Builders of handling machines and machine tools need a fan-cooled servo motor that keeps up a high torque at standstill, where an axis holds or creeps under load. It drives a gearbox, whose oil may splash the shaft, or a belt pulley. A specialist maker sells it through drive distributors. They stock one version, so the power cable must be able to leave to either side or toward the flange, set with hand tools. The fan must be replaceable on the machine without opening the sealed motor. No holding brake is wanted.

The customer's inverter reads a two-pole resolver (7 V, 7 kHz) and a winding-temperature loop through one 12-pin M23 connector. The power plug exists. It has two 4 mm side studs, 21.6 mm behind its rim, and takes 3.5 mm pins: three phases in a row at 10 mm pitch and an earth that mates first.

The maker turns, mills, grinds, winds, paints and assembles. It buys castings, forgings, profiles, stampings, sheet metal, mouldings, rubber goods and standard parts.

| Target | Value |
|---|---|
| Yearly volume | 3,000 |
| Lasting torque at standstill | 30.5 N m |
| Peak torque | 75 N m |
| Speed | 3,000 rpm |
| Supply | 400 V inverter; 24 V DC for the fan |
| Radial load, middle of shaft end | 1,800 N |
| Bearing life at that load and speed | 8,000 h |
| Flange | FF165: spigot 130 j6 x 3.5, four 11 mm holes on 165 mm |
| Shaft end | 24 k6 x 50, plain, M8 centre thread |
| Length behind flange face | 560 mm at most |
| Below shaft axis | 95 mm at most |
| Above shaft axis, without plug | 175 mm at most |
| Mass | 30 kg at most |
| Protection, fan excepted | IP65 |
| Surroundings | -20 to 40 °C |
| Air inlet guard | ISO 13857 |

The designer's answer:

**Torque that has to last at standstill**

Full torque at full speed would be 30.5 × 314 = 9.6 kW, but the hard case is standstill, where all the copper heat appears and nothing turns to move air. I start with the air gap. A bore of 76 mm and a stack of 160 mm need a shear of 30.5 / (2π × 0.038² × 0.16) = 21 kPa, which is usual for a magnet rotor with forced air.

I choose six poles. Magnets 3.5 mm thick across a magnetic gap of 1 mm give about 0.9 T. Eighteen teeth, 7 mm wide at a pitch of 13.3 mm, then carry 0.9 × 13.3 / 7 = 1.7 T, and a yoke of 9.5 mm carries half a pole at about 1.6 T. Four poles would need 1.5 times that yoke, so the stack would grow from 125 to 134.5 mm. With tie bolts on a 72.5 mm radius, that leaves 0.9 mm of housing beside their 9 mm holes, against 5.6 mm now. Four poles lose.

Each phase has three coils of 20 turns, with three 1.0 mm wires in hand. I estimate 1.46 N m per ampere, so 21 A lasting. The voltage at 3,000 rpm is 1.46 × 314 / √3 = 265 V between lines, which leaves the inverter room on 400 V.

Eighteen slots against six poles would cog every 20 degrees. A slanted stator slot would make winding harder, so I split the rotor into six straight packs, each turned 3.33 degrees from the last. Every rotor sheet has six key notches, each offset by one step, so one die serves all packs. It blanks them from the middle of the stator sheets. Stamping is the only sensible way to make 638 sheets per motor.

The packs are shrunk 0.06 mm tight on a 40 mm seat. Peak torque asks for 75 / 0.020 = 3,750 N there, or 1.5 MPa of pressure between the notches at a friction of 0.15. The 1.3 mm ring between notches and holes alone gives 0.06 / 40 × 210,000 × 1.3 / 20 = 20 MPa. The 3 mm key only sets the angle. The 36 magnets are glued. Each pulls with 0.022 × 0.035 × 314² = 76 N at full speed, on about 800 mm² of glue. A 0.3 mm glass bandage keeps a cracked magnet off the bore and leaves 0.7 mm of running gap. An aluminium plate at each end takes the balancing cuts.

**Getting the heat out**

The 640 g of wire in a phase is about 30 m long, or 0.32 ohm hot, so the copper loses 3 × 21² × 0.32 = 420 W. A fan on the motor shaft would need no supply, but it gives no air at standstill. I use a bought 119 mm fan on 24 V. It sits in a cowl and blows forward along the housing, through gaps of 13 mm over the top pad and 9 mm over the side ribs.

The cowl's window for the signal connector is only 96 mm from the blades, where ISO 13857 asks for more behind an open hole of that size, and the connector fills only part of it. So the fan has a stamped finger guard on its forward face too, held by the fan's own screws. Its slots are 3.8 mm wide at 5.5 mm from the blades, where 4 mm is allowed. Its spokes lie on the fan's struts, to save air.

The housing is an extrusion in 6063-T6, because the ribs must run with the air. A die casting 255 mm long with 1.5 degrees of draft would taper by 6.7 mm a side, all of it to be machined from the bore. The profile also brings the bolt channels and the groove that clocks the stator.

The housing is heated and shrunk on the welded stack, 0.25 mm tight. At 100 °C the aluminium outgrows the steel by 11e-6 × 125 × 80 = 0.11 mm, so 0.14 mm of grip remains, or 0.08 mm at the top of the bore's H8 tolerance: 0.08 / 125 × 70,000 × 5.6 / 62.5 = 4 MPa. Peak torque needs only 0.13 MPa on that face.

**Holding the rotor**

The bearings stand 293 mm apart and the load hangs 47.5 mm in front of the first. That puts 1,800 × 340.5 / 293 = 2,090 N on the front bearing, and about 2,120 N with its share of the rotor. A 6207, rated near 25.5 kN, lasts (25.5 / 2.12)³ = 1,740 million turns, or 9,700 h at 3,000 rpm. A 6206, near 19.5 kN, would last about 4,300 h, so it loses.

The shaft is C45. At the relief behind the 24 mm end, 23.4 mm across, bending gives 36 MPa and peak torque 30 MPa in shear. With both tripled for the notch, that makes √(108² + 3 × 90²) = 190 MPa, where C45 bears about 250 MPa in fatigue.

The front bearing is held against shoulders by two circlips, in a sand-cast iron shield. An aluminium seat would open 0.06 mm more than the 72 mm ring when hot. The rear 6205 must float anyway, because the hot housing outgrows the shaft by about 0.2 mm. So the rear shield can be die-cast aluminium, with a 150 N wave spring behind the bearing and an O-ring in the seat to stop its ring from creeping.

Four M8 bolts, 280 mm long, run from the rear shield into the front one, so the profile needs no end threads. I draw them to 8 kN. Heat raises that to about 17 kN, or 460 MPa in the thread, half the yield of class 10.9.

The resolver sits behind the rear bearing under its own cover, where it can be set to zero once the motor is bolted together.

**One outlet, three directions**

A socket pointing straight up is simpler, but its cable would leave upward. So I use a die-cast elbow on a square of four M5 screws, 46 mm apart. Its socket sits 44 mm up, low enough for the latch to swing inside the 175 mm limit. It turns in quarter steps. Toward the flange, the latch hangs 5 mm clear of the housing. The rear position is unusable, because the hanging latch would meet the cowl.

The pins are turned brass, and the earth pin is 3 mm longer than the others. The latch is a bent stainless stirrup, and a ribbed silicone seal under the plug's rim is its spring.

**Closing it and opening it again**

O-rings seal both shield joints, the resolver cover and the elbow. A flat gasket seals the power socket, and a two-lip seal faces the gearbox.

The stator is wound, impregnated and shrunk in. Earth lug, elbow and socket follow, with the phase leads drawn out in loops for crimping. The rotor goes into the front shield first, and both are then fed into the stator on a guide. Next come the rear shield with the temperature leads plugged through it, the tie bolts, the resolver, the signal connector and the cover. Cowl, fan and labels come last.

To change the fan, take off the signal and fan plugs, loosen four screws and draw the cowl back. Its slots are open at the front, so the screws stay in. A new front bearing means drawing the rotor.

**Against the brief**

- Lasting torque 30.5 N m: to be tested at standstill, where one phase can carry √2 × 21 = 30 A and two thirds of the heat, with the guard on the fan's forward face, which costs some air. At 3,000 rpm the motor lasts with less.
- Peak torque 75 N m: shaft and shrink fits carry it; the torque itself, at about 58 A, is to be tested.
- 3,000 rpm on 400 V: to be tested under load; the motor's own voltage of 265 V leaves room. The fan runs on 24 V.
- Radial load 1,800 N: met, at 190 of about 250 MPa in the shaft.
- Bearing life: met, 9,700 h calculated against 8,000.
- Flange, shaft end, plug and signal interfaces: met, but for the spigot: its js6 reaches 0.0015 mm lower than j6 and must become j6.
- Length behind the flange: met, 506 of 560 mm to the screw heads.
- Below the axis: met, 85 of 95 mm. Above it: met, 158 of 175 mm with the latch at the top of its swing.
- Mass: met by estimate, 24 to 26 of 30 kg.
- Cable directions and fan change: met. No brake is fitted.
- IP65: to be tested, with both plugs on.
- Inlet guard: met. At 3.5 mm from the blades, 4 mm is the widest slot allowed. The slots are stamped 3.8 mm wide, because at 4 mm only the paint would keep them below it.
- -20 to 40 °C: not yet met. At -20 °C the shrink fit rises to 0.305 / 125 × 70,000 = 171 MPa in the housing, past the 170 MPa minimum yield of 6063-T6. The profile needs a stronger alloy, such as 6082-T6.
- 3,000 a year: the casting, drawing and stamping tools suit it.

One more weak spot remains. The seal runs on a ground but unhardened track, which will wear sooner than a hard one. Before release, that track must be induction-hardened to 55 HRC, as 4.7 m/s calls for.

design.py (build123d, millimetres) builds the pieces and their assembly, and ends with product, the parts list, where each made piece names the folder of its shop programs. Its other words: bodies: what moves as one, the first standing still; joins: how the copies of a body hold; joints: a tree, each at 0 in the pose drawn; holds_by: the pair that keeps a setting, or hand, or load; stops: copies that meet at the end of a range; cables: drawn only; order: each copy with the way it comes from, and how far; show: about six seconds of the product at work; stands: false if it is held, hung or bolted down; mounted: what a wall, door or bench holds; carries: the load of its use; yearly: how many are made in a year; spec: the ratings, loads, sizes and flows of such a product; drives: what moves each axis; tolerances: datums, sizes and fits that matter, by piece. Part 1 of 3:

FILE: design.py
"""Fan-cooled synchronous servo motor, frame 90L: six poles, 30.5 N m, 3000 rpm, with resolver.

The pieces of the motor have their own z along the shaft, from the flange to the rear, and their own y upward.
"""
import functools
import math

from build123d import *


# ---------------------------------------------------------------- outline of the body
AXIS_HEIGHT = 85
BODY_HALF = 62
BODY_BEVEL = 8
PAD_HALF = 40
PAD_HEIGHT = 71
RIB_R = 70
RIB_PITCH = 7.4  # degrees
RIB_GROOVES = 6
RIB_DEPTH = 2
RIB_GROOVE_R = 3.4
FLUTE_FIRST = 51.5
FLUTE_PITCH = 4
FLUTE_R = 1.1
FLUTE_DEPTH = 0.8
SIDE_FLUTES, SHOULDER_FLUTES = 5, 3
SHIELD_BULGE_R = 68.5
SHIELD_PAD_HALF = 39
SHIELD_PAD_HEIGHT = 70
TIE_R = 72.5
TIE_HOLE_D = 9
TIE_D, TIE_LENGTH, TIE_THREAD, TIE_WASHER = 8, 280, 20, (8.4, 16, 1.6)
DOWEL_AT = (20, -66)
DOWEL_D, DOWEL_LENGTH, DOWEL_SEAT, DOWEL_PRESS = 4, 10, 6, 0.01
REGISTER_D = 128
REGISTER_LENGTH = 8
REGISTER_PLAY = 0.06
O_CORD = 2
O_DEPTH, O_WIDTH = 1.5, 2.8
O_LAND = 2.5
MOUTH, MOUTH_ANGLE = 0.7, 20  # the ramp into a bore, wider than the stretched O-ring
LEAD_IN = 0.5
DIE_DRAFT = 1.5  # degrees
FACE_DRAFT = 0.6  # degrees, where a die slides along a face
DIE_STOCK = 0.6

# ---------------------------------------------------------------- front shield
FLANGE = 142  # IEC 60072 FF165
FLANGE_T = 12
FLANGE_CORNER = 6
SPIGOT_D, SPIGOT_LENGTH = 130, 3.5  # FF165 spigot, j6
MOUNT_CIRCLE, MOUNT_HOLE_D = 165, 11  # FF165 holes
RECESS_D, RECESS_Z = 118, 1
NECK_R = 67
NECK_FILLET = 3.5
NECK_SEAM_Z, NECK_SEAM = 28, 0.3
NECK_PAD_HALF, NECK_PAD_BLEND = 22, 6
CAST_EDGE = 1.2
COLLAR_Z = 43
COLLAR_BEAD_AT, COLLAR_BEAD_R = (39.5, 62), 5
EYE_Z, EYE_SPOT_D, EYE_SEAT = 17, 25, 69.6  # seat for a DIN 580 M8 lifting eye
EYE_DEPTH = 15
FRONT_ROOM_R = 58
FRONT_HUB_R, FRONT_HUB_END = 43, 37
EYE_RIB = 18
SAND_DRAFT = 2  # degrees
SEAL_BORE, SEAL_D, SEAL_WIDTH, SEAL_Z = 30, 52, 7, 2  # DIN 3760 lip seal
SEAL_STOP_D, SEAL_STOP_T = 48.5, 2
FRONT_BEARING = (35, 72, 17)  # 6207
FRONT_BEARING_Z = 14
FRONT_SHOULDER_D = 65
BORE_CLIP_D, BORE_CLIP_T, BORE_CLIP_SLOT = 75, 2.5, 2.65  # DIN 472 72 x 2.5
SHAFT_CLIP_D, SHAFT_CLIP_T, SHAFT_CLIP_SLOT = 33, 1.5, 1.6  # DIN 471 35 x 1.5

# ---------------------------------------------------------------- housing
HOUSING_Z = 55
HOUSING_LENGTH = 255
REAR_Z = HOUSING_Z + HOUSING_LENGTH
HOUSING_BORE = 122  # as extruded
STATOR_SHRINK = 0.25  # the housing is shrunk on at 220 C; it grips up to 150 C
STATOR_STOP_D, STATOR_STOP_T, LEAD_ROOM_D = 123, 5, 124.2  # the collar behind the stack
STATOR_KEY, STATOR_KEY_HEIGHT, STATOR_KEY_PLAY = 6, 0.7, 0.3  # a tab on each sheet clocks the stack in a groove of the profile
REGISTER_DEPTH = 8.5
CHANNEL_AT, CHANNEL_D = (33, 63), 8
LEAD_HOLE_Z, LEAD_HOLE_D = 285, 30
EARTH_Z = 264.5
LAND_DEPTH, LAND_MARGIN = 0.2, 1  # milled and left bare under the elbow and the earth lug
ELBOW_TAP_DEPTH = 7.5
LABEL_Z, LABEL_SIZE = 76.5, (35, 56)
WARNING_Z, WARNING_SIDE = 157, 28
FILM_T = 0.2

# ---------------------------------------------------------------- stator
STACK_Z = 94
SHEET_T = 0.5
SHEETS = 320
STACK = SHEETS * SHEET_T
STATOR_D, STATOR_BORE = 125, 76
SLOTS = 18
SLOT_PITCH = 360 / SLOTS
SLOT_MOUTH, TOOTH_TIP, TOOTH_WIDTH = 3, 1, 7
SLOT_INNER_R, SLOT_OUTER_R, SLOT_CORNER = 40, 53, 2
WELD_NOTCH_R, WELD_NOTCHES = 1.5, 6
LINER_T, LINER_CUFF = 0.3, 4
WEDGE_T, WEDGE_LEG = 0.35, 4  # its legs lap the liner, for 4 mm of creepage
RESIN_FILM = 0.3
PHASES = 3
COIL_SPAN = 3 * SLOT_PITCH
COIL_STEP = 2 * SLOT_PITCH
FIRST_SLOT = 50  # degrees
HEAD_INNER_R, HEAD_OUTER_R, HEAD_T = 45.3, 56.5, 6  # end turns
HEAD_START, HEAD_END = 9.5, 27
HEAD_OVERRUN = 5  # degrees
LINK_D = 2.4  # sleeved wire from coil to coil
BAND_T, BAND_WIDTH = 0.3, 25
SEPARATOR_SPAN = (-10, 31)  # degrees
LACING_AT, LACING_WIDTH, LACING_T = 10, 3, 0.3
THERMISTOR_AT, THERMISTOR_D, THERMISTOR_LENGTH = 37, 3, 10

# ---------------------------------------------------------------- rotor
SHAFT_END_D, SHAFT_END = 24, 50  # IEC 60072 shaft end, k6
CENTRE_THREAD_DEPTH = 19  # DIN 332 DR M8
SHAFT_COLLAR_D = 44
CORE_SEAT_D, CORE_PRESS = 40, 0.06
SHAFT_TAIL_D = 31
SEAT_FIT, END_FIT = 0.005, 0.008  # k5 in a bearing's bore, k6 on the shaft end
RELIEF_WIDTH, RELIEF_DEPTH = 2, 0.3
CORE_KEY = (3, 140, 1.8)  # width and height, length, depth in the shaft; it clocks the packs, and is slim so that the rotor can be balanced
RESOLVER_KEY = (3, 12, 1.8)  # in line with the core's key, so that the resolver's zero lies at a pole
KEY_TOP_PLAY, KEY_SIDE_PLAY = 0.3, 0.05
POLES = 6
CORE_D = 67
CORE_HOLE_D, CORE_HOLE_R = 8, 26.8
PACKS, PACK_SHEETS = 6, 53  # interlocked in the die; each pack carries one ring of magnets
PACK = PACK_SHEETS * SHEET_T
CORE = PACKS * PACK
PEG_D, PEG_HEIGHT, PEG_PRESS, PEG_R, PEGS = 3, 0.25, 0.02, 28.5, 3
INDEX_HOLE_D = 2  # over the first pack's notch
MAGNET_T, MAGNET_ARC, MAGNET_LENGTH = 3.5, 52, 26.3
NIB_HEIGHT, NIB_PLAY = 1, 0.2  # between the magnets
SKEWS = [(k - (PACKS - 1) / 2) * SLOT_PITCH / PACKS for k in range(PACKS)]  # from pack to pack, against cogging
BANDAGE_T = 0.3
PLATE_D, PLATE_T, PLATE_BORE = 73, 6, 39.97  # shrunk on 0.09 tight, of which heat takes half
CORE_SPARE = 4  # the seat runs on behind the rear plate, for packs that come out long
REAR_BEARING = (25, 52, 15)  # 6205
REAR_BEARING_Z = REAR_Z - 2
STUB_D, STUB_SHOULDER_D = 17, 22
STUB_THREAD_DEPTH = 15
CLAMP_D, CLAMP_T, CLAMP_PILOT, CLAMP_HOLE_D = 24, 4, 1, 6.6

# ---------------------------------------------------------------- rear shield, from its joint face
REAR_T, REAR_WEB, REAR_WALL = 12.5, 5, 3
REAR_ROOM_R = 58.5
TIE_BOSS_D = 19.5
LUG_WIDTH, LUG_BACK_R, LUG_END, LUG_PLAY = 10, 82, 15, 0.1  # the cowl sits on four lugs
LUG_RAMP, LUG_RAMP_FALL, LUG_TAP_DEPTH = 4, 2, 10
LUG_CORE, LUG_CORE_R = (8, 5.5, 4), 84.5
COWL_SCREW_Z = 8.5
REAR_HUB_R, REAR_HUB_START, REAR_HUB_END = 30.5, -4, 27
WAVE_ROOM, WAVE_T, WAVE_D, WAVE_BORE, WAVES = 2.5, 0.8, 51, 44, 4
CREEP_CORD, CREEP_DEPTH, CREEP_WIDTH = 1.5, 1.25, 2  # an O-ring keeps the floating bearing from turning in its seat
REAR_STOP_D = 43
RESOLVER_Z, RESOLVER_D, RESOLVER_LENGTH = 19, 52.4, 26  # size 21 resolver
RESOLVER_FLOOR = RESOLVER_Z - 0.5  # only the resolver's ears bear
RESOLVER_BORE, RESOLVER_GAP = 33, 0.4
RESOLVER_LEAD = 0.1  # its rotor stands further back, as the hot housing outgrows the shaft by 0.2
RESOLVER_PLUG, RESOLVER_PLUG_AT = (3.4, 12, 9), (21.5, 30)  # its size; radius and angle of its socket
RESOLVER_SCREW_R, RESOLVER_EAR_T = 31, 2.5
CHAMBER_R, CHAMBER_BORE_R, CHAMBER_END = 47, 43, 66
COVER_SCREW_R, COVER_BOSS_D, COVER_BOSS_CORE = 50, 8, 25
COVER_T, COVER_SPIGOT, COVER_SPIGOT_D, COVER_CROWN = 3.5, 7, 87, 4
PRY_ANGLE, PRY_RIB, PRY_GAP = 45, 4, 2.5  # a screwdriver goes between two ribs and two ears of the cover
COUPLER_AT, COUPLER_D, COUPLER_COLLAR, COUPLER_END = (36.5, 270), 8, 3, 30  # takes the thermistors' leads through the web
PLUG_NOSE_D, PLUG_NOSE, PLUG_GRIP_D, PLUG_GRIP, PLUG_TIGHT = 4.6, 5, 6.5, 7, 0.04
SIGNAL_ANGLE, SIGNAL_Z = 135, 45
SIGNAL_PAD_R, SIGNAL_PAD = 49, 28
SIGNAL_FLANGE, SIGNAL_FLANGE_T, SIGNAL_PITCH, SIGNAL_HOLE_D = 26, 2.5, 19.8, 20  # M23 flange receptacle
SIGNAL_HEIGHT = 27
CAP_D, CAP_HEIGHT, CAP_T = 29, 11, 2

# ---------------------------------------------------------------- power connector
ELBOW_Z = 280
BASE, BASE_T, BASE_CORNER = 60, 5.5, 6
BASE_SCREW_PITCH = 46
BASE_WASHER, SOCKET_WASHER = (5.3, 9, 0.6), (4.3, 7, 0.5)  # their ribs bite through the paint, and bond elbow and shell to earth
TOWER_ROWS = [(4, 24, 23.9, 0), (24, 23.6, 23.4, 0), (44, 22.9, 20.2, -2.6), (66, 22, 15.6, -6.6)]  # height, half width, half depth, shift
TOWER_ROOM_ROWS = [(-1, 21.3, 21.2, 0), (24, 20.5, 20.3, 0), (44, 19.1, 16.9, -2.3), (66, 17.3, 12.1, -6)]
TOWER_HEIGHT, TOWER_CROWN_R, TOWER_EDGE = 64.5, 400, 4
ELBOW_WALL = 3
BASE_RING_D = 46
SOCKET_HEIGHT = 44
SOCKET_FACE = 35
SOCKET_FLANGE, SOCKET_FLANGE_T = 51, 7
SOCKET_SCREW_PITCH, SOCKET_EAR_R = 45, 4.5
NECK_SIZE, NECK_CENTRE = (35, 44), 41
THROAT_SIZE = (26, 34)
SHELL_BODY = (31, 45)
SHELL_COLLAR, COLLAR_START, COLLAR_END = (33, 49), 19.5, 22
SHELL_RIB = 4
CHEEK_INNER, CHEEK_OUTER, CHEEK_HEIGHT, CHEEK_NOSE = 20, 22.7, 31, 5.5
PIVOT_Z, PIVOT_D, PIVOT_LENGTH = 37, 5, 3.4
RIVET_D, RIVET_SINK_D = 4, 5.6  # the pivot's shank, riveted flush in the cheek
LEVER_STOP_X, LEVER_STOP_Y = 17.6, (6.5, 10.5)  # a lug inside each cheek stops the open latch
FRAME_SIZE, FRAME_OPENING, FRAME_END = (26, 40.5), (20, 33), 30
FRAME_FLANGE, FRAME_FLANGE_T = (31, 44.5), 1.5
GASKET_T, GASKET_SQUEEZE, GASKET_STOP_D = 1.5, 0.3, 8.6
SEAL_RIBS = [(0, 1.5, 2.3), (2.5, 3.5, 2.3), (4.5, 5.5, 1.6)]  # foot, rib and lip of the plug's seal: from, to, and how far they stand out from the frame
SEAL_WAIST, SEAL_STRETCH = 0.7, 0.6  # drawn as moulded, 2% smaller than the frame
INSERT_LENGTH, INSERT_FRONT, SHROUD_T = 14.5, 3.5, 1
PIN_COLUMN, PIN_PITCH = 4.7, 10
EARTH_PIN_AT = (-PIN_COLUMN, 6)
SPARE_PINS = [(-PIN_COLUMN, -3.5), (-PIN_COLUMN, -11.5)]
PIN_D, PIN_PLAY, PIN_LENGTH, EARTH_PIN_LEAD = 3.5, 0.2, 9, 3
PIN_COLLAR_D, PIN_COLLAR = 5.5, 2.5
SLEEVE_D, SLEEVE_BORE = 6.4, 4.6
BARREL_D, BARREL_LENGTH, BARREL_BORE, BARREL_DEPTH = 4, 11, 2.3, 7  # crimp for 2.5 mm2
LEVER_T, LEVER_BEND, LEVER_HALF = 1.5, 1.5, 19.7
LEVER_HUB_R, LEVER_WEB, LEVER_BACK, LEVER_FRONT = 5.5, 24, 8, 19
LEVER_CHIN = (15.5, -8.5)
LEVER_TAB, LEVER_TAB_TOP = 22, 37
LEVER_DETENT_AT, LEVER_DETENT_D = (10, 13), 4.2
# The plug has two 4 mm studs, 21.6 behind its rim. Latched, it squeezes the seal 0.9 (65 N), and 1.6 on the hooks' crest: 20 N at the thumb tab.
HOOK_WIDTH = 4.4
HOOK_TRACK = [(11, 0), (10.3, -14), (15, -44)]  # radius and angle of seat, crest and mouth
LEVER_HANG, LEVER_OPEN = 119, 42  # degrees from shut: forward as it hangs without a plug, and back to take one

# ---------------------------------------------------------------- cowl and fan, from the cowl's front edge
COWL_LENGTH = 192
COWL_T = 1
COWL_TOP, COWL_TOP_HALF = 85, 35
COWL_SIDE, COWL_SIDE_HALF = 81, 43
COWL_DIAGONAL, COWL_FACET = 92, 17
COWL_FLUTE = (80.3, 37.5)
COWL_RIDGE = (81.4, 32)
COWL_PANEL = (80, 28.5)
COWL_STEP_R = 0.5
COWL_CREASE, COWL_EDGE = 6.5, 6
CABLE_SLOT = (8, 26)  # its two edges, across the corner
SIGNAL_WINDOW_R, SIGNAL_WINDOW_AT = 19, (-1, 43)
SCREW_SLOT = 5.5
LUG_R = COWL_DIAGONAL - COWL_T - LUG_PLAY
INLET_D = 114
FAN_SIZE, FAN_DEPTH, FAN_PITCH, FAN_HOLE_D = 119, 38, 104.8, 4.3
FAN_HUB_D, FAN_BLADES = 52, 7
GRILLE_D, GRILLE_T, GRILLE_SCREW_R, GRILLE_EAR_R = 124, 1, 66, 5.5
GRILLE_FIRST_R, GRILLE_PITCH, GRILLE_SLOT, GRILLE_RINGS, GRILLE_SPOKE = 19, 6, 3.8, 7, 4  # ISO 13857 allows slots of 4 so near the blades
GUARD_D, GUARD_FIRST_R, GUARD_RINGS = 113, 28, 5  # on the fan's forward face, inside the fan's leads
FAN_PLUG_Z, FAN_PLUG_PITCH = 93, 27
FAN_PLUG_HOLE_D, FAN_PLUG_BACK = 12, 6
SPARE_HOLE_Z, SPARE_HOLE_D = 69.5, 2
COWL_PLATE_Z, COWL_PLATE, COWL_PLATE_T = 150, (50, 38), 1
CLINCH = {3: (4.2, 6.3, 1.5), 4: (5.4, 7.9, 2)}  # shank, body, height

CORNERS = (45, 135, 225, 315)


# ================================================================ sketches that several pieces share
def tan(degrees):
    return math.tan(math.radians(degrees))


def polar(r, degrees):
    return r * math.cos(math.radians(degrees)), r * math.sin(math.radians(degrees))


def four(x, y):
    return [(x, y), (-x, y), (-x, -y), (x, -y)]


def outline(points, plane=Plane.XY, rounded=None):
    """A closed outline through the points; rounded gives a radius for the corners of those numbers."""
    anticlockwise = sum(a[0] * b[1] - b[0] * a[1] for a, b in zip(points, [*points[1:], points[0]])) > 0
    with BuildSketch(plane) as sketch:
        Polygon(*(points if anticlockwise else points[::-1]), align=None)
        for k, radius in (rounded or {}).items():
            fillet(sketch.vertices().sort_by_distance((*points[k], 0))[0], radius)
    return sketch.sketch


def half_section(points, rounded=None):
    """Half of a round piece's section, as (radius, z)."""
    return outline(points, Plane.XZ, rounded)


def ring_section(inner_d, outer_d, start, end):
    return half_section([(inner_d / 2, start), (outer_d / 2, start), (outer_d / 2, end), (inner_d / 2, end)])


def mouth(r, face, way):
    """The ramp that leads into a bore, as (radius, z)."""
    return [(r + MOUTH, face), (r, face + way * MOUTH / tan(MOUTH_ANGLE))]


def radial(angle, r, z):
    """The plane that faces outward at that angle round the shaft; its y runs along the shaft."""
    return Plane((*polar(r, angle), z), x_dir=(*polar(1, angle + 90), 0), z_dir=(*polar(1, angle), 0))


def upright(*origin):
    return Plane(origin, x_dir=(1, 0, 0), z_dir=(0, -1, 0))


def crosswise(*origin):
    return Plane(origin, x_dir=(0, 1, 0), z_dir=(1, 0, 0))


def shield_outline(z, inset=0.0, beads=False):
    """The outline of both shields where they meet the housing."""
    with BuildSketch(Plane.XY.offset(z)) as sketch:
        Rectangle(2 * (BODY_HALF - inset), 2 * (BODY_HALF - inset))
        chamfer(sketch.vertices(), BODY_BEVEL - inset * (2 - math.sqrt(2)))
        Circle(SHIELD_BULGE_R - inset)
        RectangleRounded(2 * (SHIELD_PAD_HALF - inset), 2 * (SHIELD_PAD_HEIGHT - inset), 1.5)
        if beads:
            with Locations(four(*COLLAR_BEAD_AT)):
                Circle(COLLAR_BEAD_R)
    return sketch.sketch


def eared_square(plane):
    """The flange between elbow and socket shell."""
    with BuildSketch(plane) as sketch:
        RectangleRounded(SOCKET_FLANGE, SOCKET_FLANGE, SOCKET_EAR_R)
        with GridLocations(SOCKET_SCREW_PITCH, SOCKET_SCREW_PITCH, 2, 2):
            Circle(SOCKET_EAR_R)
    return sketch.sketch


def circles(places, d, z):
    with BuildSketch(Plane.XY.offset(z)) as sketch:
        with Locations(places):
            Circle(d / 2)
    return sketch.sketch


def pad(size, radius, z, grow=0.0):
    with BuildSketch(Plane.XY.offset(z)) as sketch:
        RectangleRounded(size[0] + 2 * grow, size[1] + 2 * grow, radius + grow)
    return sketch.sketch


# ================================================================ front shield
FRONT_END = HOUSING_Z + REGISTER_LENGTH
FRONT_BEARING_END = FRONT_BEARING_Z + FRONT_BEARING[2]
REGISTER_R = (REGISTER_D - REGISTER_PLAY) / 2
O_ROOT_R = REGISTER_D / 2 - O_DEPTH


def front_neck():
    """The round neck behind the flange, with a pad above and below that flows from the flange into the collar."""
    w, flare = NECK_PAD_HALF, NECK_PAD_HALF + NECK_PAD_BLEND + 0.1
    side = [(flare, FLANGE_T - 2), (flare, FLANGE_T), (w, FLANGE_T), (w, COLLAR_Z), (flare, COLLAR_Z), (flare, COLLAR_Z + 2)]
    top = [(FLANGE / 2, FLANGE_T - 2), (FLANGE / 2, FLANGE_T), (SHIELD_PAD_HEIGHT, COLLAR_Z), (SHIELD_PAD_HEIGHT, COLLAR_Z + 2)]
    with BuildPart() as part:
        extrude(outline(side + [(-x, z) for x, z in side[::-1]], Plane.XZ, {2: NECK_PAD_BLEND, 3: NECK_PAD_BLEND / 2, 8: NECK_PAD_BLEND / 2, 9: NECK_PAD_BLEND}), FLANGE, both=True)
        extrude(outline(top + [(-y, z) for y, z in top[::-1]], Plane.YZ), FLANGE, both=True, mode=Mode.INTERSECT)
        root = NECK_R + NECK_FILLET + 0.1
        seam = [(NECK_R, NECK_SEAM_Z - 2 * NECK_SEAM), (NECK_R + NECK_SEAM, NECK_SEAM_Z), (NECK_R, NECK_SEAM_Z + 2 * NECK_SEAM)]
        revolve(half_section([(0, FLANGE_T - 2), (root, FLANGE_T - 2), (root, FLANGE_T), (NECK_R, FLANGE_T), *seam, (NECK_R, COLLAR_Z + 2), (0, COLLAR_Z + 2)], {3: NECK_FILLET}), Axis.Z)
    return part.part


def front_collar():
    with BuildPart() as part:
        extrude(shield_outline(COLLAR_Z, beads=True), HOUSING_Z - COLLAR_Z)
        fillet(part.faces().sort_by(Axis.Z)[0].edges(), CAST_EDGE)
    return part.part


def front_room(end):
    """The cast ring room between hub and neck; it has a rib above and below, and the upper one carries the lifting eye's thread."""
    lean = tan(SAND_DRAFT)
    with BuildPart() as part:
        revolve(half_section([(0, FRONT_HUB_END), (FRONT_HUB_R, FRONT_HUB_END), (FRONT_HUB_R + (FRONT_HUB_END - FLANGE_T) * lean, FLANGE_T),
                              (FRONT_ROOM_R - (FRONT_END - FLANGE_T) * lean, FLANGE_T), (FRONT_ROOM_R + (end - FRONT_END) * lean, end), (0, end)], {2: 3, 3: 3}), Axis.Z)
        foot = EYE_RIB / 2 + 2 * EYE_Z * lean
        extrude(outline([(-foot, 0), (foot, 0), (EYE_RIB / 2, EYE_Z + EYE_RIB / 2), (-EYE_RIB / 2, EYE_Z + EYE_RIB / 2)], Plane.XZ, {2: 4, 3: 4}), NECK_R, both=True, mode=Mode.SUBTRACT)
    return part.part


FRONT_BORE = [  # radius, z: seal seat, bearing seat and circlip groove
    (RECESS_D / 2, -SPIGOT_LENGTH), (RECESS_D / 2 - SPIGOT_LENGTH - RECESS_Z, RECESS_Z), (SEAL_D / 2 + LEAD_IN, RECESS_Z), (SEAL_D / 2, SEAL_Z),
    (SEAL_D / 2, SEAL_Z + SEAL_WIDTH), (SEAL_STOP_D / 2, SEAL_Z + SEAL_WIDTH), (SEAL_STOP_D / 2, SEAL_Z + SEAL_WIDTH + SEAL_STOP_T),
    (FRONT_SHOULDER_D / 2, SEAL_Z + SEAL_WIDTH + SEAL_STOP_T), (FRONT_SHOULDER_D / 2, FRONT_BEARING_Z), (FRONT_BEARING[1] / 2, FRONT_BEARING_Z),
    (FRONT_BEARING[1] / 2, FRONT_BEARING_END), (BORE_CLIP_D / 2, FRONT_BEARING_END), (BORE_CLIP_D / 2, FRONT_BEARING_END + BORE_CLIP_SLOT),
    (FRONT_BEARING[1] / 2, FRONT_BEARING_END + BORE_CLIP_SLOT), (FRONT_BEARING[1] / 2, FRONT_HUB_END - 1), (FRONT_BEARING[1] / 2 + 1, FRONT_HUB_END)]


def register(face, way, r=REGISTER_R, root=O_ROOT_R, length=REGISTER_LENGTH):
    """A spigot with an O-ring groove and a lead-in, from its shoulder to its tip, as (radius, z)."""
    steps = [(r, 0), (r, O_LAND), (root, O_LAND), (root, O_LAND + O_WIDTH), (r, O_LAND + O_WIDTH), (r, length - LEAD_IN), (r - LEAD_IN, length)]
    return [(radius, face + way * z) for radius, z in steps]


def make_front_shield():
    with BuildPart() as part:
        extrude(pad((FLANGE, FLANGE), FLANGE_CORNER, 0), FLANGE_T)
        fillet(part.faces().sort_by(Axis.Z)[-1].edges(), CAST_EDGE)
        revolve(half_section([(0, 0), (0, -SPIGOT_LENGTH), (SPIGOT_D / 2 - LEAD_IN, -SPIGOT_LENGTH), (SPIGOT_D / 2, LEAD_IN - SPIGOT_LENGTH), (SPIGOT_D / 2, 0)]), Axis.Z)
        add([front_neck(), front_collar()])
        revolve(half_section([(0, HOUSING_Z), *register(HOUSING_Z, 1), (0, FRONT_END)]), Axis.Z)
        add(front_room(FRONT_END + 1), mode=Mode.SUBTRACT)
        revolve(half_section([(0, -SPIGOT_LENGTH), *FRONT_BORE, (0, FRONT_HUB_END)]), Axis.Z, mode=Mode.SUBTRACT)
        with BuildSketch():
            with PolarLocations(MOUNT_CIRCLE / 2, 4, 45):
                Circle(MOUNT_HOLE_D / 2)
        extrude(amount=FLANGE_T, mode=Mode.SUBTRACT)
        with BuildSketch(Plane.XY.offset(COLLAR_Z)):
            with PolarLocations(TIE_R, 4, 45):
                Circle(TIE_D / 2)  # M8 for the tie bolts
        extrude(amount=HOUSING_Z - COLLAR_Z, mode=Mode.SUBTRACT)
        with Locations((*DOWEL_AT, HOUSING_Z)):
            Hole((DOWEL_D - DOWEL_PRESS) / 2, DOWEL_SEAT)
        with Locations(radial(90, EYE_SEAT, EYE_Z)):
            Cylinder(EYE_SPOT_D / 2, 5, align=(Align.CENTER, Align.CENTER, Align.MIN), mode=Mode.SUBTRACT)
            Hole(8 / 2, EYE_DEPTH)  # M8
    return part.part


# ================================================================ housing
STATOR_SEAT_R, STATOR_SEAT_END = (STATOR_D - STATOR_SHRINK) / 2, STACK_Z + STACK - HOUSING_Z
LAND_HEIGHT, LAND_Z = PAD_HEIGHT - LAND_DEPTH, ELBOW_Z - BASE / 2 - LAND_MARGIN
BASE_SCREWS = four(BASE_SCREW_PITCH / 2, BASE_SCREW_PITCH / 2)
ELBOW_SCREWS = [(x, ELBOW_Z + z) for x, z in BASE_SCREWS]


def housing_profile():
    """The extruded section: ribbed sides, fluted corners, a pad above and below, eight channels, and the groove that keys the stator."""
    with BuildSketch() as sketch:
        Rectangle(2 * BODY_HALF, 2 * BODY_HALF)
        chamfer(sketch.vertices(), BODY_BEVEL)
        Circle(RIB_R)
        RectangleRounded(2 * PAD_HALF, 2 * PAD_HEIGHT, 1)
        for side in (0, 180):
            with Locations([polar(RIB_R - RIB_DEPTH + RIB_GROOVE_R, side + (k - (RIB_GROOVES - 1) / 2) * RIB_PITCH) for k in range(RIB_GROOVES)]):
                Circle(RIB_GROOVE_R, mode=Mode.SUBTRACT)
        sunk = BODY_HALF - FLUTE_DEPTH + FLUTE_R
        with Locations([at for k in range(SIDE_FLUTES) for at in four(sunk, FLUTE_FIRST - k * FLUTE_PITCH)]
                       + [at for k in range(SHOULDER_FLUTES) for at in four(FLUTE_FIRST - k * FLUTE_PITCH, sunk)]):
            Circle(FLUTE_R, mode=Mode.SUBTRACT)
        Circle(HOUSING_BORE / 2, mode=Mode.SUBTRACT)
        Rectangle(STATOR_KEY + STATOR_KEY_PLAY, STATOR_D / 2 + STATOR_KEY_HEIGHT + STATOR_KEY_PLAY, align=(Align.CENTER, Align.MAX), mode=Mode.SUBTRACT)
        with PolarLocations(TIE_R, 4, 45):
            Circle(TIE_HOLE_D / 2, mode=Mode.SUBTRACT)
        with Locations(four(*CHANNEL_AT)):
            Circle(CHANNEL_D / 2, mode=Mode.SUBTRACT)
    return sketch.sketch


HOUSING_FRONT = [  # radius, z: the front shield's seat and the stator's seat
    *mouth(REGISTER_D / 2, 0, 1), (REGISTER_D / 2, REGISTER_DEPTH), *mouth(STATOR_SEAT_R, REGISTER_DEPTH, 1), (STATOR_SEAT_R, STATOR_SEAT_END)]
HOUSING_REAR = [  # the rear shield's seat, the room for end turns and leads, and the collar that stops the stack
    *mouth(REGISTER_D / 2, HOUSING_LENGTH, -1), (REGISTER_D / 2, HOUSING_LENGTH - REGISTER_DEPTH), (LEAD_ROOM_D / 2, HOUSING_LENGTH - REGISTER_DEPTH - 2),
    (LEAD_ROOM_D / 2, STATOR_SEAT_END + STATOR_STOP_T + 1), (STATOR_STOP_D / 2, STATOR_SEAT_END + STATOR_STOP_T), (STATOR_STOP_D / 2, STATOR_SEAT_END)]


def make_housing():
    land = radial(90, LAND_HEIGHT, -HOUSING_Z)
    with BuildPart() as part:
        extrude(housing_profile(), HOUSING_LENGTH)
        revolve(half_section([(0, 0), *HOUSING_FRONT, *HOUSING_REAR[::-1], (0, HOUSING_LENGTH)]), Axis.Z, mode=Mode.SUBTRACT)
        with Locations((*DOWEL_AT, 0), (*DOWEL_AT, HOUSING_LENGTH)):
            Hole((DOWEL_D + 0.2) / 2, DOWEL_LENGTH - DOWEL_SEAT + 1)
        with Locations(land), Locations((0, LAND_Z)):
            Box(2 * BODY_HALF, 2 * BASE, 1, align=(Align.CENTER, Align.MIN, Align.MIN), mode=Mode.SUBTRACT)
        with BuildSketch(land):
            with Locations((0, LEAD_HOLE_Z)):
                Circle(LEAD_HOLE_D / 2)
            with Locations((0, EARTH_Z)):
                Circle(4 / 2)  # M4 for the earth lug
        extrude(amount=-PAD_HEIGHT / 4, mode=Mode.SUBTRACT)
        with Locations(land), Locations(ELBOW_SCREWS):
            Hole(5 / 2, ELBOW_TAP_DEPTH)  # M5
    return part.part


def make_tie_bolt():
    """Class 10.9, with the head of ISO 4762 but longer than those are sold. Drawn to 8 kN, it bears 17 when the housing is hot."""
    with BuildPart() as part:
        add(cap_screw(TIE_D, TIE_LENGTH))
    return part.part


def make_rating_label():
    with BuildPart() as part:
        extrude(pad(LABEL_SIZE, 2, 0), FILM_T)
    return part.part


def make_warning_label():
    with BuildPart() as part:
        with BuildSketch() as sketch:
            RegularPolygon(WARNING_SIDE / math.sqrt(3), 3, rotation=180)
            fillet(sketch.vertices(), 1.2)
        extrude(amount=FILM_T)
    return part.part


# ================================================================ stator
def slot_half_width(r, inset=0.0):
    return r * tan(SLOT_PITCH / 2) - (TOOTH_WIDTH / 2 + inset) / math.cos(math.radians(SLOT_PITCH / 2))


def slot_body(inner_r, inset=0.0, z=0.0, nose=None, sides=0.0):
    """The room between two parallel teeth, along x; sides narrows it further."""
    outer_r = SLOT_OUTER_R - inset
    a, b = slot_half_width(inner_r, inset + sides), slot_half_width(outer_r, inset + sides)
    corners = {1: SLOT_CORNER - inset, 2: SLOT_CORNER - inset} | ({0: nose, 3: nose} if nose else {})
    return outline([(inner_r, -a), (outer_r, -b), (outer_r, b), (inner_r, a)], Plane.XY.offset(z), corners)


def slot_outline():
    """A half-closed slot, from inside the bore."""
    tip, gap, shoulder = STATOR_BORE / 2 + TOOTH_TIP, SLOT_MOUTH / 2, slot_half_width(SLOT_INNER_R)
    side = [(STATOR_BORE / 2 - 1, gap), (tip, gap), (SLOT_INNER_R, shoulder), (SLOT_OUTER_R, slot_half_width(SLOT_OUTER_R))]
    return outline([(r, -w) for r, w in side] + side[::-1], rounded={3: SLOT_CORNER, 4: SLOT_CORNER})


def make_stator_sheet():
    with BuildPart() as part:
        with BuildSketch():
            Circle(STATOR_D / 2)
            Rectangle(STATOR_KEY, STATOR_D / 2 + STATOR_KEY_HEIGHT, align=(Align.CENTER, Align.MAX))
            Circle(STATOR_BORE / 2, mode=Mode.SUBTRACT)
            with PolarLocations(0, SLOTS, FIRST_SLOT):
                add(slot_outline(), mode=Mode.SUBTRACT)
            with PolarLocations(STATOR_D / 2, WELD_NOTCHES):
                Circle(WELD_NOTCH_R, mode=Mode.SUBTRACT)  # for the stack's weld seams
        extrude(amount=SHEET_T)
    return part.part


def make_slot_liner():
    with BuildPart() as part:
        extrude(slot_body(SLOT_INNER_R, z=-LINER_CUFF), STACK + 2 * LINER_CUFF)
        extrude(slot_body(SLOT_INNER_R - 1, LINER_T, z=-LINER_CUFF), STACK + 2 * LINER_CUFF, mode=Mode.SUBTRACT)
    return part.part


def make_slot_wedge():
    """A creased cap that closes the slot; its legs lie inside the liner."""
    tip = SLOT_INNER_R + WEDGE_LEG
    side = [(r, slot_half_width(r, inset)) for r, inset in ((SLOT_INNER_R, LINER_T), (tip, LINER_T), (tip, LINER_T + WEDGE_T), (SLOT_INNER_R + WEDGE_T, LINER_T + WEDGE_T))]
    with BuildPart() as part:
        extrude(outline(side + [(r, -w) for r, w in side[::-1]], Plane.XY.offset(-LINER_CUFF)), STACK + 2 * LINER_CUFF)
    return part.part


def make_impregnating_resin():
    """The wound stator is dipped and baked."""
    # it soaks coils and insulation, and is drawn only in the slots' mouths and on the teeth's ends
    inside = STATOR_BORE + 2 * RESIN_FILM
    with BuildPart() as part:
        with BuildSketch():
            with PolarLocations(0, SLOTS, FIRST_SLOT):
                add(slot_outline())
                add(slot_body(SLOT_INNER_R, -1), mode=Mode.SUBTRACT)
            Circle(inside / 2, mode=Mode.SUBTRACT)
        extrude(amount=STACK)
        for z in (-RESIN_FILM, STACK):
            revolve(ring_section(inside, 2 * SLOT_INNER_R - RESIN_FILM, z, z + RESIN_FILM), Axis.Z)
    return part.part


def head_r(angle):
    """The end turns of a lap coil wander outward from its first slot to its second."""
    return HEAD_INNER_R + (HEAD_OUTER_R - HEAD_INNER_R) * angle / COIL_SPAN


def head_arc(grow=0.0):
    """The middle line of a coil's end turns, or one that runs beside it."""
    arc = Edge.make_three_point_arc(*(polar(head_r(a), a) for a in (-HEAD_OVERRUN, COIL_SPAN / 2, COIL_SPAN + HEAD_OVERRUN)))
    return Edge.make_three_point_arc(*(arc @ t + (arc @ t - arc.arc_center).normalized() * grow for t in (0, 0.5, 1)))


def head_point(angle, grow=0.0):
    """Where that line crosses the radius at this angle."""
    arc, way = head_arc(grow), Vector(*polar(1, angle))
    along = arc.arc_center.dot(way)
    return way * (along + math.sqrt(arc.radius ** 2 - arc.arc_center.length ** 2 + along ** 2))


def band(arc, width, z):
    with BuildSketch(Plane.XY.offset(z)) as sketch:
        SlotArc(arc, width)
    return sketch.sketch


@functools.cache
def coil():
    """Two bars in the slots, and the end turns that join them."""
    # 20 turns of three 1.0 mm wires, as one solid
    with BuildPart() as half:
        extrude(band(head_arc(), HEAD_T, STACK / 2 + HEAD_START), HEAD_END - HEAD_START)
        fillet(half.edges().group_by(Axis.Z)[-1], HEAD_T / 2 - 0.5)
        for angle in (0, COIL_SPAN):
            r, bar = head_r(angle), slot_body(SLOT_INNER_R + WEDGE_T, LINER_T, nose=1, sides=WEDGE_T)
            tucked = outline([(r - 2.7, -3.3), (r + 1.3, -3.3), (r + 2.3, 3.3), (r - 1.7, 3.3)], rounded={0: 1, 1: 1, 2: 1, 3: 1})
            extrude(Rot(0, 0, angle) * bar, STACK / 2 + LINER_CUFF)
            loft([Rot(0, 0, angle) * Pos(0, 0, STACK / 2 + z) * face for z, face in ((LINER_CUFF, bar), (HEAD_START + 0.3, tucked))], ruled=True)
        mirror(about=Plane.XY)
    return Pos(0, 0, STACK / 2) * half.part


def make_phase_winding():
    """Three coils in series, joined by sleeved wire over the rear end turns."""
    top, period = STACK + HEAD_END, PHASES * COIL_STEP
    with BuildPart() as part:
        with PolarLocations(0, POLES // 2):
            add(coil())
        for k in range(POLES // 2 - 1):
            start, end = k * period + COIL_SPAN, (k + 1) * period
            ends = [polar(HEAD_OUTER_R, start), polar((HEAD_OUTER_R + HEAD_INNER_R) / 2, (start + end) / 2), polar(HEAD_INNER_R, end)]
            extrude(band(Edge.make_three_point_arc(*ends), LINK_D, top + 2 * LACING_T), LINK_D)
            with Locations([(*at, top) for at in ends[::2]]):
                Cylinder(LINK_D / 2 - 0.2, 2 * LINK_D)
    return part.part


def make_phase_separator():
    """Insulating paper on a coil's end turns, where the next phase laps over them."""
    sides = [[head_point(a, HEAD_T / 2 + t) for a in (SEPARATOR_SPAN[0], sum(SEPARATOR_SPAN) / 2, SEPARATOR_SPAN[1])] for t in (0, LINER_T)]
    with BuildPart() as part:
        with BuildSketch():
            with BuildLine():
                for side in sides:
                    ThreePointArc(*side)
                for k in (0, 2):
                    Line(sides[0][k], sides[1][k])
            make_face()
        extrude(amount=HEAD_END - HEAD_START, dir=(0, 0, 1))
    return part.part


def make_lacing():
    """One turn of tape round the end turns of two coils."""
    edge = math.degrees(LACING_WIDTH / 2 / HEAD_INNER_R)
    inner = head_point(LACING_AT - edge, -HEAD_T / 2).length - 0.05
    outer = head_point(LACING_AT + COIL_STEP + edge, HEAD_T / 2).length + 0.05
    with BuildPart() as part:
        with BuildSketch(Plane.XZ):
            with Locations(((inner + outer) / 2, 0)):
                RectangleRounded(outer - inner + 2 * LACING_T, HEAD_END - HEAD_START + 2 * LACING_T, 2 * LACING_T)
                Rectangle(outer - inner, HEAD_END - HEAD_START, mode=Mode.SUBTRACT)
        extrude(amount=LACING_WIDTH / 2, both=True)
    return part.part


def make_end_turn_band():
    """Insulation round the end turns, which come within 2 mm of the housing."""
    inside = 2 * head_r(COIL_SPAN + HEAD_OVERRUN) + HEAD_T
    with BuildPart() as part:
        revolve(ring_section(inside, inside + 2 * BAND_T, 0, BAND_WIDTH), Axis.Z)
    return part.part


def make_thermistor():
    with BuildPart() as part:
        revolve(half_section([(0, 0), (THERMISTOR_D / 2, 0), (THERMISTOR_D / 2, THERMISTOR_LENGTH), (0, THERMISTOR_LENGTH)], {1: 1}), Axis.Z)
    return part.part


# ================================================================ rotor
CORE_Z = STACK_Z + (STACK - CORE) / 2
CORE_START, CORE_END = CORE_Z - PLATE_T, CORE_Z + CORE + PLATE_T
CORE_SEAT_END = CORE_END + CORE_SPARE
SHAFT_CLIP_Z = FRONT_BEARING_Z - SHAFT_CLIP_SLOT
RESOLVER_START = REAR_Z + RESOLVER_Z + RESOLVER_LEAD
STUB_END = RESOLVER_START + RESOLVER_LENGTH - CLAMP_PILOT - 0.5
SHAFT_FRONT = [  # ground seats from the collar outward: diameter, shoulder, far end, chamfer
    (FRONT_BEARING[0] + SEAT_FIT, FRONT_BEARING_END, SEAL_Z + SEAL_WIDTH + 1, 0.5), (SEAL_BORE, SEAL_Z + SEAL_WIDTH + 1, 0, 1), (SHAFT_END_D + END_FIT, 0, -SHAFT_END, 1)]
SHAFT_REAR = [
    (CORE_SEAT_D + CORE_PRESS, CORE_START, CORE_SEAT_END, 1), (SHAFT_TAIL_D, CORE_SEAT_END, REAR_BEARING_Z, 0.5),
    (REAR_BEARING[0] + SEAT_FIT, REAR_BEARING_Z, REAR_BEARING_Z + REAR_BEARING[2] + 1, 1), (STUB_SHOULDER_D, REAR_BEARING_Z + REAR_BEARING[2] + 1, RESOLVER_START, 0.5),
    (STUB_D - 0.02, RESOLVER_START, STUB_END, 0.5)]
SHAFT_RELIEFS = [SHAFT_FRONT[0], SHAFT_FRONT[1], SHAFT_FRONT[2], SHAFT_REAR[0], SHAFT_REAR[2], SHAFT_REAR[4]]
KEYWAYS = [(key, d / 2 - key[2], z) for key, d, z in ((CORE_KEY, CORE_SEAT_D, CORE_Z + CORE / 2), (RESOLVER_KEY, STUB_D, RESOLVER_START + RESOLVER_LENGTH / 2))]  # key, floor, middle


def shaft_steps(steps):
    """The steps of one end as (radius, z), from the collar outward."""
    points = []
    for d, shoulder, end, edge in steps:
        points += [(d / 2, shoulder), (d / 2, end - math.copysign(edge, end - shoulder)), (d / 2 - edge, end)]
    return points


def parallel_key(size):
    """DIN 6885 form A, along y."""
    width, length, _ = size
    with BuildPart() as part:
        with BuildSketch():
            SlotOverall(length, width, rotation=90)
        extrude(amount=width)
    return part.part


def make_shaft():
    with BuildPart() as part:
        collar = [(SHAFT_COLLAR_D / 2, FRONT_BEARING_END), (SHAFT_COLLAR_D / 2, CORE_START)]
        revolve(half_section([(0, -SHAFT_END), *shaft_steps(SHAFT_FRONT)[::-1], *collar, *shaft_steps(SHAFT_REAR), (0, STUB_END)]), Axis.Z)
        for d, shoulder, end, _ in SHAFT_RELIEFS:
            revolve(ring_section(d - 2 * RELIEF_DEPTH, d + 1, shoulder, shoulder + math.copysign(RELIEF_WIDTH, end - shoulder)), Axis.Z, mode=Mode.SUBTRACT)
        revolve(ring_section(SHAFT_CLIP_D, FRONT_BEARING[0] + 1, SHAFT_CLIP_Z, FRONT_BEARING_Z), Axis.Z, mode=Mode.SUBTRACT)
        for size, floor, z in KEYWAYS:
            add(radial(90, floor, z) * parallel_key(size), mode=Mode.SUBTRACT)
        with Locations(Plane.XY.offset(-SHAFT_END).reverse()):
            CounterSinkHole(8 / 2, 11 / 2, CENTRE_THREAD_DEPTH, 60)  # M8
        with Locations((0, 0, STUB_END)):
            CounterSinkHole(6 / 2, 8 / 2, STUB_THREAD_DEPTH, 60)  # M6
    return part.part


def sector(inner_r, outer_r, angle):
    with BuildSketch() as sketch:
        with BuildLine():
            arcs = [CenterArc((0, 0), r, -angle / 2, angle) for r in (inner_r, outer_r)]
            for t in (0, 1):
                Line(arcs[0] @ t, arcs[1] @ t)
        make_face()
    return sketch.sketch


POLE_PITCH = 360 / POLES
PEG_PLACES = [polar(PEG_R, 270 + k * 360 / PEGS) for k in range(PEGS)]


def key_notch(size, d):
    """The way for a key in a hub of that bore, along x."""
    width, _, depth = size
    with BuildSketch() as sketch:
        Rectangle(d / 2 - depth + width + KEY_TOP_PLAY, width + KEY_SIDE_PLAY, align=(Align.MIN, Align.CENTER))
        fillet(sketch.vertices().group_by(Axis.X)[-1], KEY_TOP_PLAY)
    return sketch.sketch

@functools.cache
def rotor_outline():
    """Nibs place the magnets. The bore has a notch for each pack: turned on by one pole, the next pack meets the key one step of skew further."""
    nib = CORE_D * math.sin(math.radians(POLE_PITCH - MAGNET_ARC) / 2) - NIB_PLAY
    with BuildSketch() as sketch:
        Circle(CORE_D / 2)
        with PolarLocations(CORE_D / 2, POLES, POLE_PITCH / 2):
            RectangleRounded(2 * NIB_HEIGHT, nib, 0.3)
        with PolarLocations(CORE_HOLE_R, POLES):
            Circle(CORE_HOLE_D / 2, mode=Mode.SUBTRACT)
        with Locations((0, PEG_R)):
            Circle(INDEX_HOLE_D / 2, mode=Mode.SUBTRACT)
        Circle(CORE_SEAT_D / 2, mode=Mode.SUBTRACT)
        for k, skew in enumerate(SKEWS):
            add(key_notch(CORE_KEY, CORE_SEAT_D), rotation=90 + k * POLE_PITCH - skew, mode=Mode.SUBTRACT)
    return sketch.sketch


def make_rotor_sheet():
    """Its half-sheared pegs are pressed into the pits of the next sheet."""
    with BuildPart() as part:
        extrude(rotor_outline(), SHEET_T)
        extrude(circles(PEG_PLACES, PEG_D, SHEET_T), PEG_HEIGHT)
        extrude(circles(PEG_PLACES, PEG_D - PEG_PRESS, 0), PEG_HEIGHT, mode=Mode.SUBTRACT)
    return part.part


def make_rotor_end_sheet():
    """Ends a pack: it has holes for pegs."""
    with BuildPart() as part:
        extrude(rotor_outline(), SHEET_T)
        extrude(circles(PEG_PLACES, PEG_D - PEG_PRESS, 0), SHEET_T, mode=Mode.SUBTRACT)
    return part.part


def make_magnet():
    with BuildPart() as part:
        extrude(sector(CORE_D / 2, CORE_D / 2 + MAGNET_T, MAGNET_ARC), MAGNET_LENGTH, dir=(0, 0, 1))
    return part.part


def make_rotor_bandage():
    with BuildPart() as part:
        revolve(ring_section(CORE_D + 2 * MAGNET_T, CORE_D + 2 * (MAGNET_T + BANDAGE_T), 0, CORE), Axis.Z)
    return part.part


def make_balancing_plate():
    with BuildPart() as part:
        revolve(ring_section(PLATE_BORE, PLATE_D, 0, PLATE_T), Axis.Z)
        chamfer(part.edges().filter_by(GeomType.CIRCLE), LEAD_IN)
    return part.part


CLAMP_PILOT_R = (STUB_D - 0.2) / 2
CLAMP_PROFILE = [(CLAMP_PILOT_R - 0.3, -CLAMP_PILOT), (CLAMP_PILOT_R, 0.3 - CLAMP_PILOT), (CLAMP_PILOT_R, 0), (CLAMP_D / 2 - LEAD_IN, 0), (CLAMP_D / 2, LEAD_IN), (CLAMP_D / 2, CLAMP_T)]


def make_resolver_clamp():
    """Draws the resolver's rotor against the shaft's shoulder; its pilot centres it in the sleeve."""
    with BuildPart() as part:
        revolve(half_section([(CLAMP_HOLE_D / 2, -CLAMP_PILOT), *CLAMP_PROFILE, (CLAMP_HOLE_D / 2, CLAMP_T)]), Axis.Z)
    return part.part


# ================================================================ rear shield and cover
REAR_SEAT_END = REAR_BEARING_Z - REAR_Z + REAR_BEARING[2] + WAVE_ROOM
REAR_BORE_FRONT = [(REAR_BEARING[1] / 2 + 1, REAR_HUB_START), (REAR_BEARING[1] / 2 + 0.005, REAR_HUB_START + 1), (REAR_BEARING[1] / 2 + 0.005, REAR_SEAT_END),
                   (REAR_STOP_D / 2, REAR_SEAT_END), (REAR_STOP_D / 2, RESOLVER_Z)]
REAR_BORE_BACK = [(RESOLVER_D / 2 + LEAD_IN, REAR_HUB_END), (RESOLVER_D / 2 + 0.02, REAR_HUB_END - LEAD_IN), (RESOLVER_D / 2 + 0.02, RESOLVER_FLOOR), (REAR_STOP_D / 2, RESOLVER_FLOOR)]
CREEP_R, CREEP_Z = REAR_BEARING[1] / 2 + CREEP_DEPTH, REAR_BEARING_Z - REAR_Z + REAR_BEARING[2] / 2
COVER_SEAT = [*mouth(COVER_SPIGOT_D / 2, CHAMBER_END, -1), (COVER_SPIGOT_D / 2, CHAMBER_END - COVER_SPIGOT - 0.5), (CHAMBER_BORE_R - 1, CHAMBER_END - COVER_SPIGOT - 2)]
RESOLVER_SCREWS = [polar(RESOLVER_SCREW_R, a) for a in (90, 210, 330)]
COVER_SCREWS = [polar(COVER_SCREW_R, a) for a in (0, 90, 180, 270)]
SIGNAL_SCREWS = four(SIGNAL_PITCH / 2, SIGNAL_PITCH / 2)
SIGNAL_PLANE = radial(SIGNAL_ANGLE, SIGNAL_PAD_R, SIGNAL_Z)
COVER_TAP_DEPTH, RESOLVER_TAP_DEPTH, SIGNAL_TAP_DEPTH = 10, 7, 4.3  # all blind, so that no water creeps in


def cowl_lug():
    """Along x; the cowl rides up its ramp onto its face."""
    s, lean, top = DIE_STOCK, tan(DIE_DRAFT), LUG_END + LUG_RAMP
    face = lambda z: (LUG_R + (COWL_SCREW_Z - z) * tan(FACE_DRAFT), z)
    side = [(TIE_R, -s), face(-s), face(LUG_END), (LUG_R - LUG_RAMP_FALL, top), (LUG_BACK_R + 0.3, top), (LUG_BACK_R, REAR_T), (TIE_R, REAR_T)]
    foot = LUG_WIDTH / 2 + top * lean
    with BuildPart() as part:
        extrude(outline(side, Plane.XZ, {2: 2, 3: 1, 4: 1}), LUG_WIDTH, both=True)
        extrude(outline([(-foot, -s), (foot, -s), (LUG_WIDTH / 2, top), (-LUG_WIDTH / 2, top)], Plane.YZ), LUG_R + 1, mode=Mode.INTERSECT)
        extrude(Pos(LUG_CORE_R, 0) * pad(LUG_CORE[:2], 2, -s), LUG_CORE[2] + s, taper=2 * DIE_DRAFT, mode=Mode.SUBTRACT)
    return part.part


@functools.cache
def rear_shield_casting():
    """As it leaves the die, which parts at the joint face."""
    s, slight = DIE_STOCK, tan(FACE_DRAFT + 0.2)
    top, hub_top, seat = CHAMBER_END + s, REAR_HUB_END + s, REAR_BEARING[1] / 2 - s + 0.2
    with BuildPart() as part:
        extrude(shield_outline(-s), REAR_T + s, taper=DIE_DRAFT)
        extrude(shield_outline(REAR_T, REAR_WALL + 0.4), REAR_WEB - REAR_T, taper=DIE_DRAFT, mode=Mode.SUBTRACT)
        extrude(circles([polar(TIE_R, a) for a in CORNERS], TIE_BOSS_D, -s), REAR_T + s, taper=DIE_DRAFT)
        with PolarLocations(0, 4, 45):
            add(cowl_lug())
        # resolver chamber, with the cover's bosses, the ribs to pry on and the signal connector's pad
        revolve(half_section([(0, 1), (CHAMBER_R + top * slight, 1), (CHAMBER_R, top), (0, top)]), Axis.Z)
        for angle in (0, 90):
            with BuildSketch(Plane.XY.offset(1)):
                SlotCenterToCenter(2 * COVER_SCREW_R, COVER_BOSS_D + 2 * top * tan(FACE_DRAFT), rotation=angle)
            extrude(amount=top - 1, taper=FACE_DRAFT)
        with BuildSketch(Plane.XY.offset(1)):
            SlotCenterToCenter(2 * COVER_SCREW_R, PRY_RIB + 2 * top * tan(FACE_DRAFT), rotation=PRY_ANGLE)
        extrude(amount=CHAMBER_END - PRY_GAP - 1, taper=FACE_DRAFT)
        with BuildSketch(Plane.XY.offset(1)):
            with Locations(Rot(0, 0, SIGNAL_ANGLE) * Pos(SIGNAL_PAD_R + 1.2, 0)):
                RectangleRounded(15, SIGNAL_PAD + 2, 2, align=(Align.MAX, Align.CENTER))
        extrude(amount=top - 1, taper=FACE_DRAFT + 0.2)
        revolve(half_section([(0, hub_top), (REAR_HUB_R - 0.3, hub_top), (REAR_HUB_R + 0.3, REAR_WEB), (CHAMBER_BORE_R - top * slight, REAR_WEB), (CHAMBER_BORE_R, top), (0, top)], {2: 1, 3: 1}),
                Axis.Z, mode=Mode.SUBTRACT)
        extrude(circles(RESOLVER_SCREWS, 8.5, 1), hub_top - 1, taper=DIE_DRAFT)
        # spigot and hub, toward the winding
        tip, nose = -REGISTER_LENGTH - s, REAR_HUB_START - s
        revolve(half_section([(REAR_ROOM_R, tip), (REGISTER_R + s - 0.2, tip), (REGISTER_R + s, -s), (REGISTER_R + s, 1), (REAR_ROOM_R - 0.4, 1), (REAR_ROOM_R - 0.4, -s)]), Axis.Z)
        revolve(half_section([(0, nose), (REAR_HUB_R, nose), (REAR_HUB_R + 0.3, -s), (0, -s)]), Axis.Z)
        revolve(half_section([(0, nose), (seat, nose), (seat - 0.45, REAR_SEAT_END - s), (REAR_STOP_D / 2 - s, REAR_SEAT_END - s), (REAR_STOP_D / 2 - s - 0.15, RESOLVER_FLOOR + s),
                              (seat - 0.2, RESOLVER_FLOOR + s), (seat + 0.1, hub_top), (0, hub_top)]), Axis.Z, mode=Mode.SUBTRACT)
        extrude(circles([polar(TIE_R, a) for a in CORNERS], TIE_HOLE_D + 0.6, REAR_T), -REAR_T - s, taper=DIE_DRAFT, mode=Mode.SUBTRACT)
        extrude(circles(COVER_SCREWS, 6, -s), COVER_BOSS_CORE, taper=2.5, mode=Mode.SUBTRACT)
        extrude(circles([DOWEL_AT], DOWEL_D + 3.5, -s), REAR_T - 3 + s, taper=DIE_DRAFT)
    return part.part


def make_rear_shield():
    with BuildPart() as part:
        add(rear_shield_casting())
        beyond = -REGISTER_LENGTH - 1
        revolve(half_section([(LUG_R + 2, beyond), (LUG_R + 2, 0), *register(0, -1), (REAR_ROOM_R - 1, -REGISTER_LENGTH), (REAR_ROOM_R - 1, beyond)]), Axis.Z, mode=Mode.SUBTRACT)
        revolve(half_section([(0, beyond), (REAR_HUB_R + 1, beyond), (REAR_HUB_R + 1, REAR_HUB_START), *REAR_BORE_FRONT, (0, RESOLVER_Z)]), Axis.Z, mode=Mode.SUBTRACT)
        revolve(half_section([(0, REAR_HUB_END + 1), (RESOLVER_SCREW_R + 5, REAR_HUB_END + 1), (RESOLVER_SCREW_R + 5, REAR_HUB_END), *REAR_BORE_BACK, (0, RESOLVER_FLOOR)]), Axis.Z, mode=Mode.SUBTRACT)
        revolve(half_section([(0, CHAMBER_END + 1), (BODY_HALF, CHAMBER_END + 1), (BODY_HALF, CHAMBER_END), *COVER_SEAT, (0, COVER_SEAT[-1][1])]), Axis.Z, mode=Mode.SUBTRACT)
        revolve(ring_section(0, 2 * CREEP_R, CREEP_Z - CREEP_WIDTH / 2, CREEP_Z + CREEP_WIDTH / 2), Axis.Z, mode=Mode.SUBTRACT)
        with Locations((*polar(*COUPLER_AT), 0)):
            Hole(COUPLER_D / 2, REAR_WEB + 1)  # M8 x 1
        with Locations([(*at, CHAMBER_END) for at in COVER_SCREWS]):
            Hole(4 / 2, COVER_TAP_DEPTH)  # M4
        with Locations([(*at, REAR_HUB_END) for at in RESOLVER_SCREWS]):
            Hole(3 / 2, RESOLVER_TAP_DEPTH)  # M3
        with Locations((*DOWEL_AT, 0)):
            Hole((DOWEL_D - DOWEL_PRESS) / 2, DOWEL_SEAT)
        with Locations([radial(a, LUG_R, COWL_SCREW_Z) for a in CORNERS]):
            Hole(5 / 2, LUG_TAP_DEPTH)  # M5
        with Locations(SIGNAL_PLANE):
            with Locations((0, -SIGNAL_FLANGE / 2 - 1)):
                Box(2 * SIGNAL_PAD, CHAMBER_END, 3, align=(Align.CENTER, Align.MIN, Align.MIN), mode=Mode.SUBTRACT)
            Hole(SIGNAL_HOLE_D / 2, 10)
            with Locations(SIGNAL_SCREWS):
                Hole(2.5 / 2, SIGNAL_TAP_DEPTH)  # M2.5
    return part.part


COVER_R = (COVER_SPIGOT_D - REGISTER_PLAY) / 2
COVER_ROOT_R = COVER_SPIGOT_D / 2 - O_DEPTH


@functools.cache
def resolver_cover_casting():
    s, inner = DIE_STOCK, COVER_ROOT_R - 2.5
    with BuildPart() as part:
        with BuildSketch(Plane.XY.offset(-s)):
            Circle(CHAMBER_R)
            for angle in (0, 90, PRY_ANGLE):
                SlotCenterToCenter(2 * COVER_SCREW_R, COVER_BOSS_D + 1.5, rotation=angle)
        extrude(amount=COVER_T + s, taper=2 * DIE_DRAFT)
        revolve(half_section([(0, -COVER_SPIGOT - s), (COVER_R + s - 0.2, -COVER_SPIGOT - s), (COVER_R + s, -s), (COVER_R + s, 1), (COVER_R + 0.2, COVER_T + COVER_CROWN), (0, COVER_T + COVER_CROWN)], {4: 3.5}), Axis.Z)
        revolve(half_section([(0, -COVER_SPIGOT - s), (inner + 0.7, -COVER_SPIGOT - s), (inner, COVER_T + COVER_CROWN - REAR_WALL), (0, COVER_T + COVER_CROWN - REAR_WALL)], {2: 1.5}), Axis.Z, mode=Mode.SUBTRACT)
        extrude(circles(COVER_SCREWS, 4.9, COVER_T), -COVER_T - s, taper=3, mode=Mode.SUBTRACT)
    return part.part
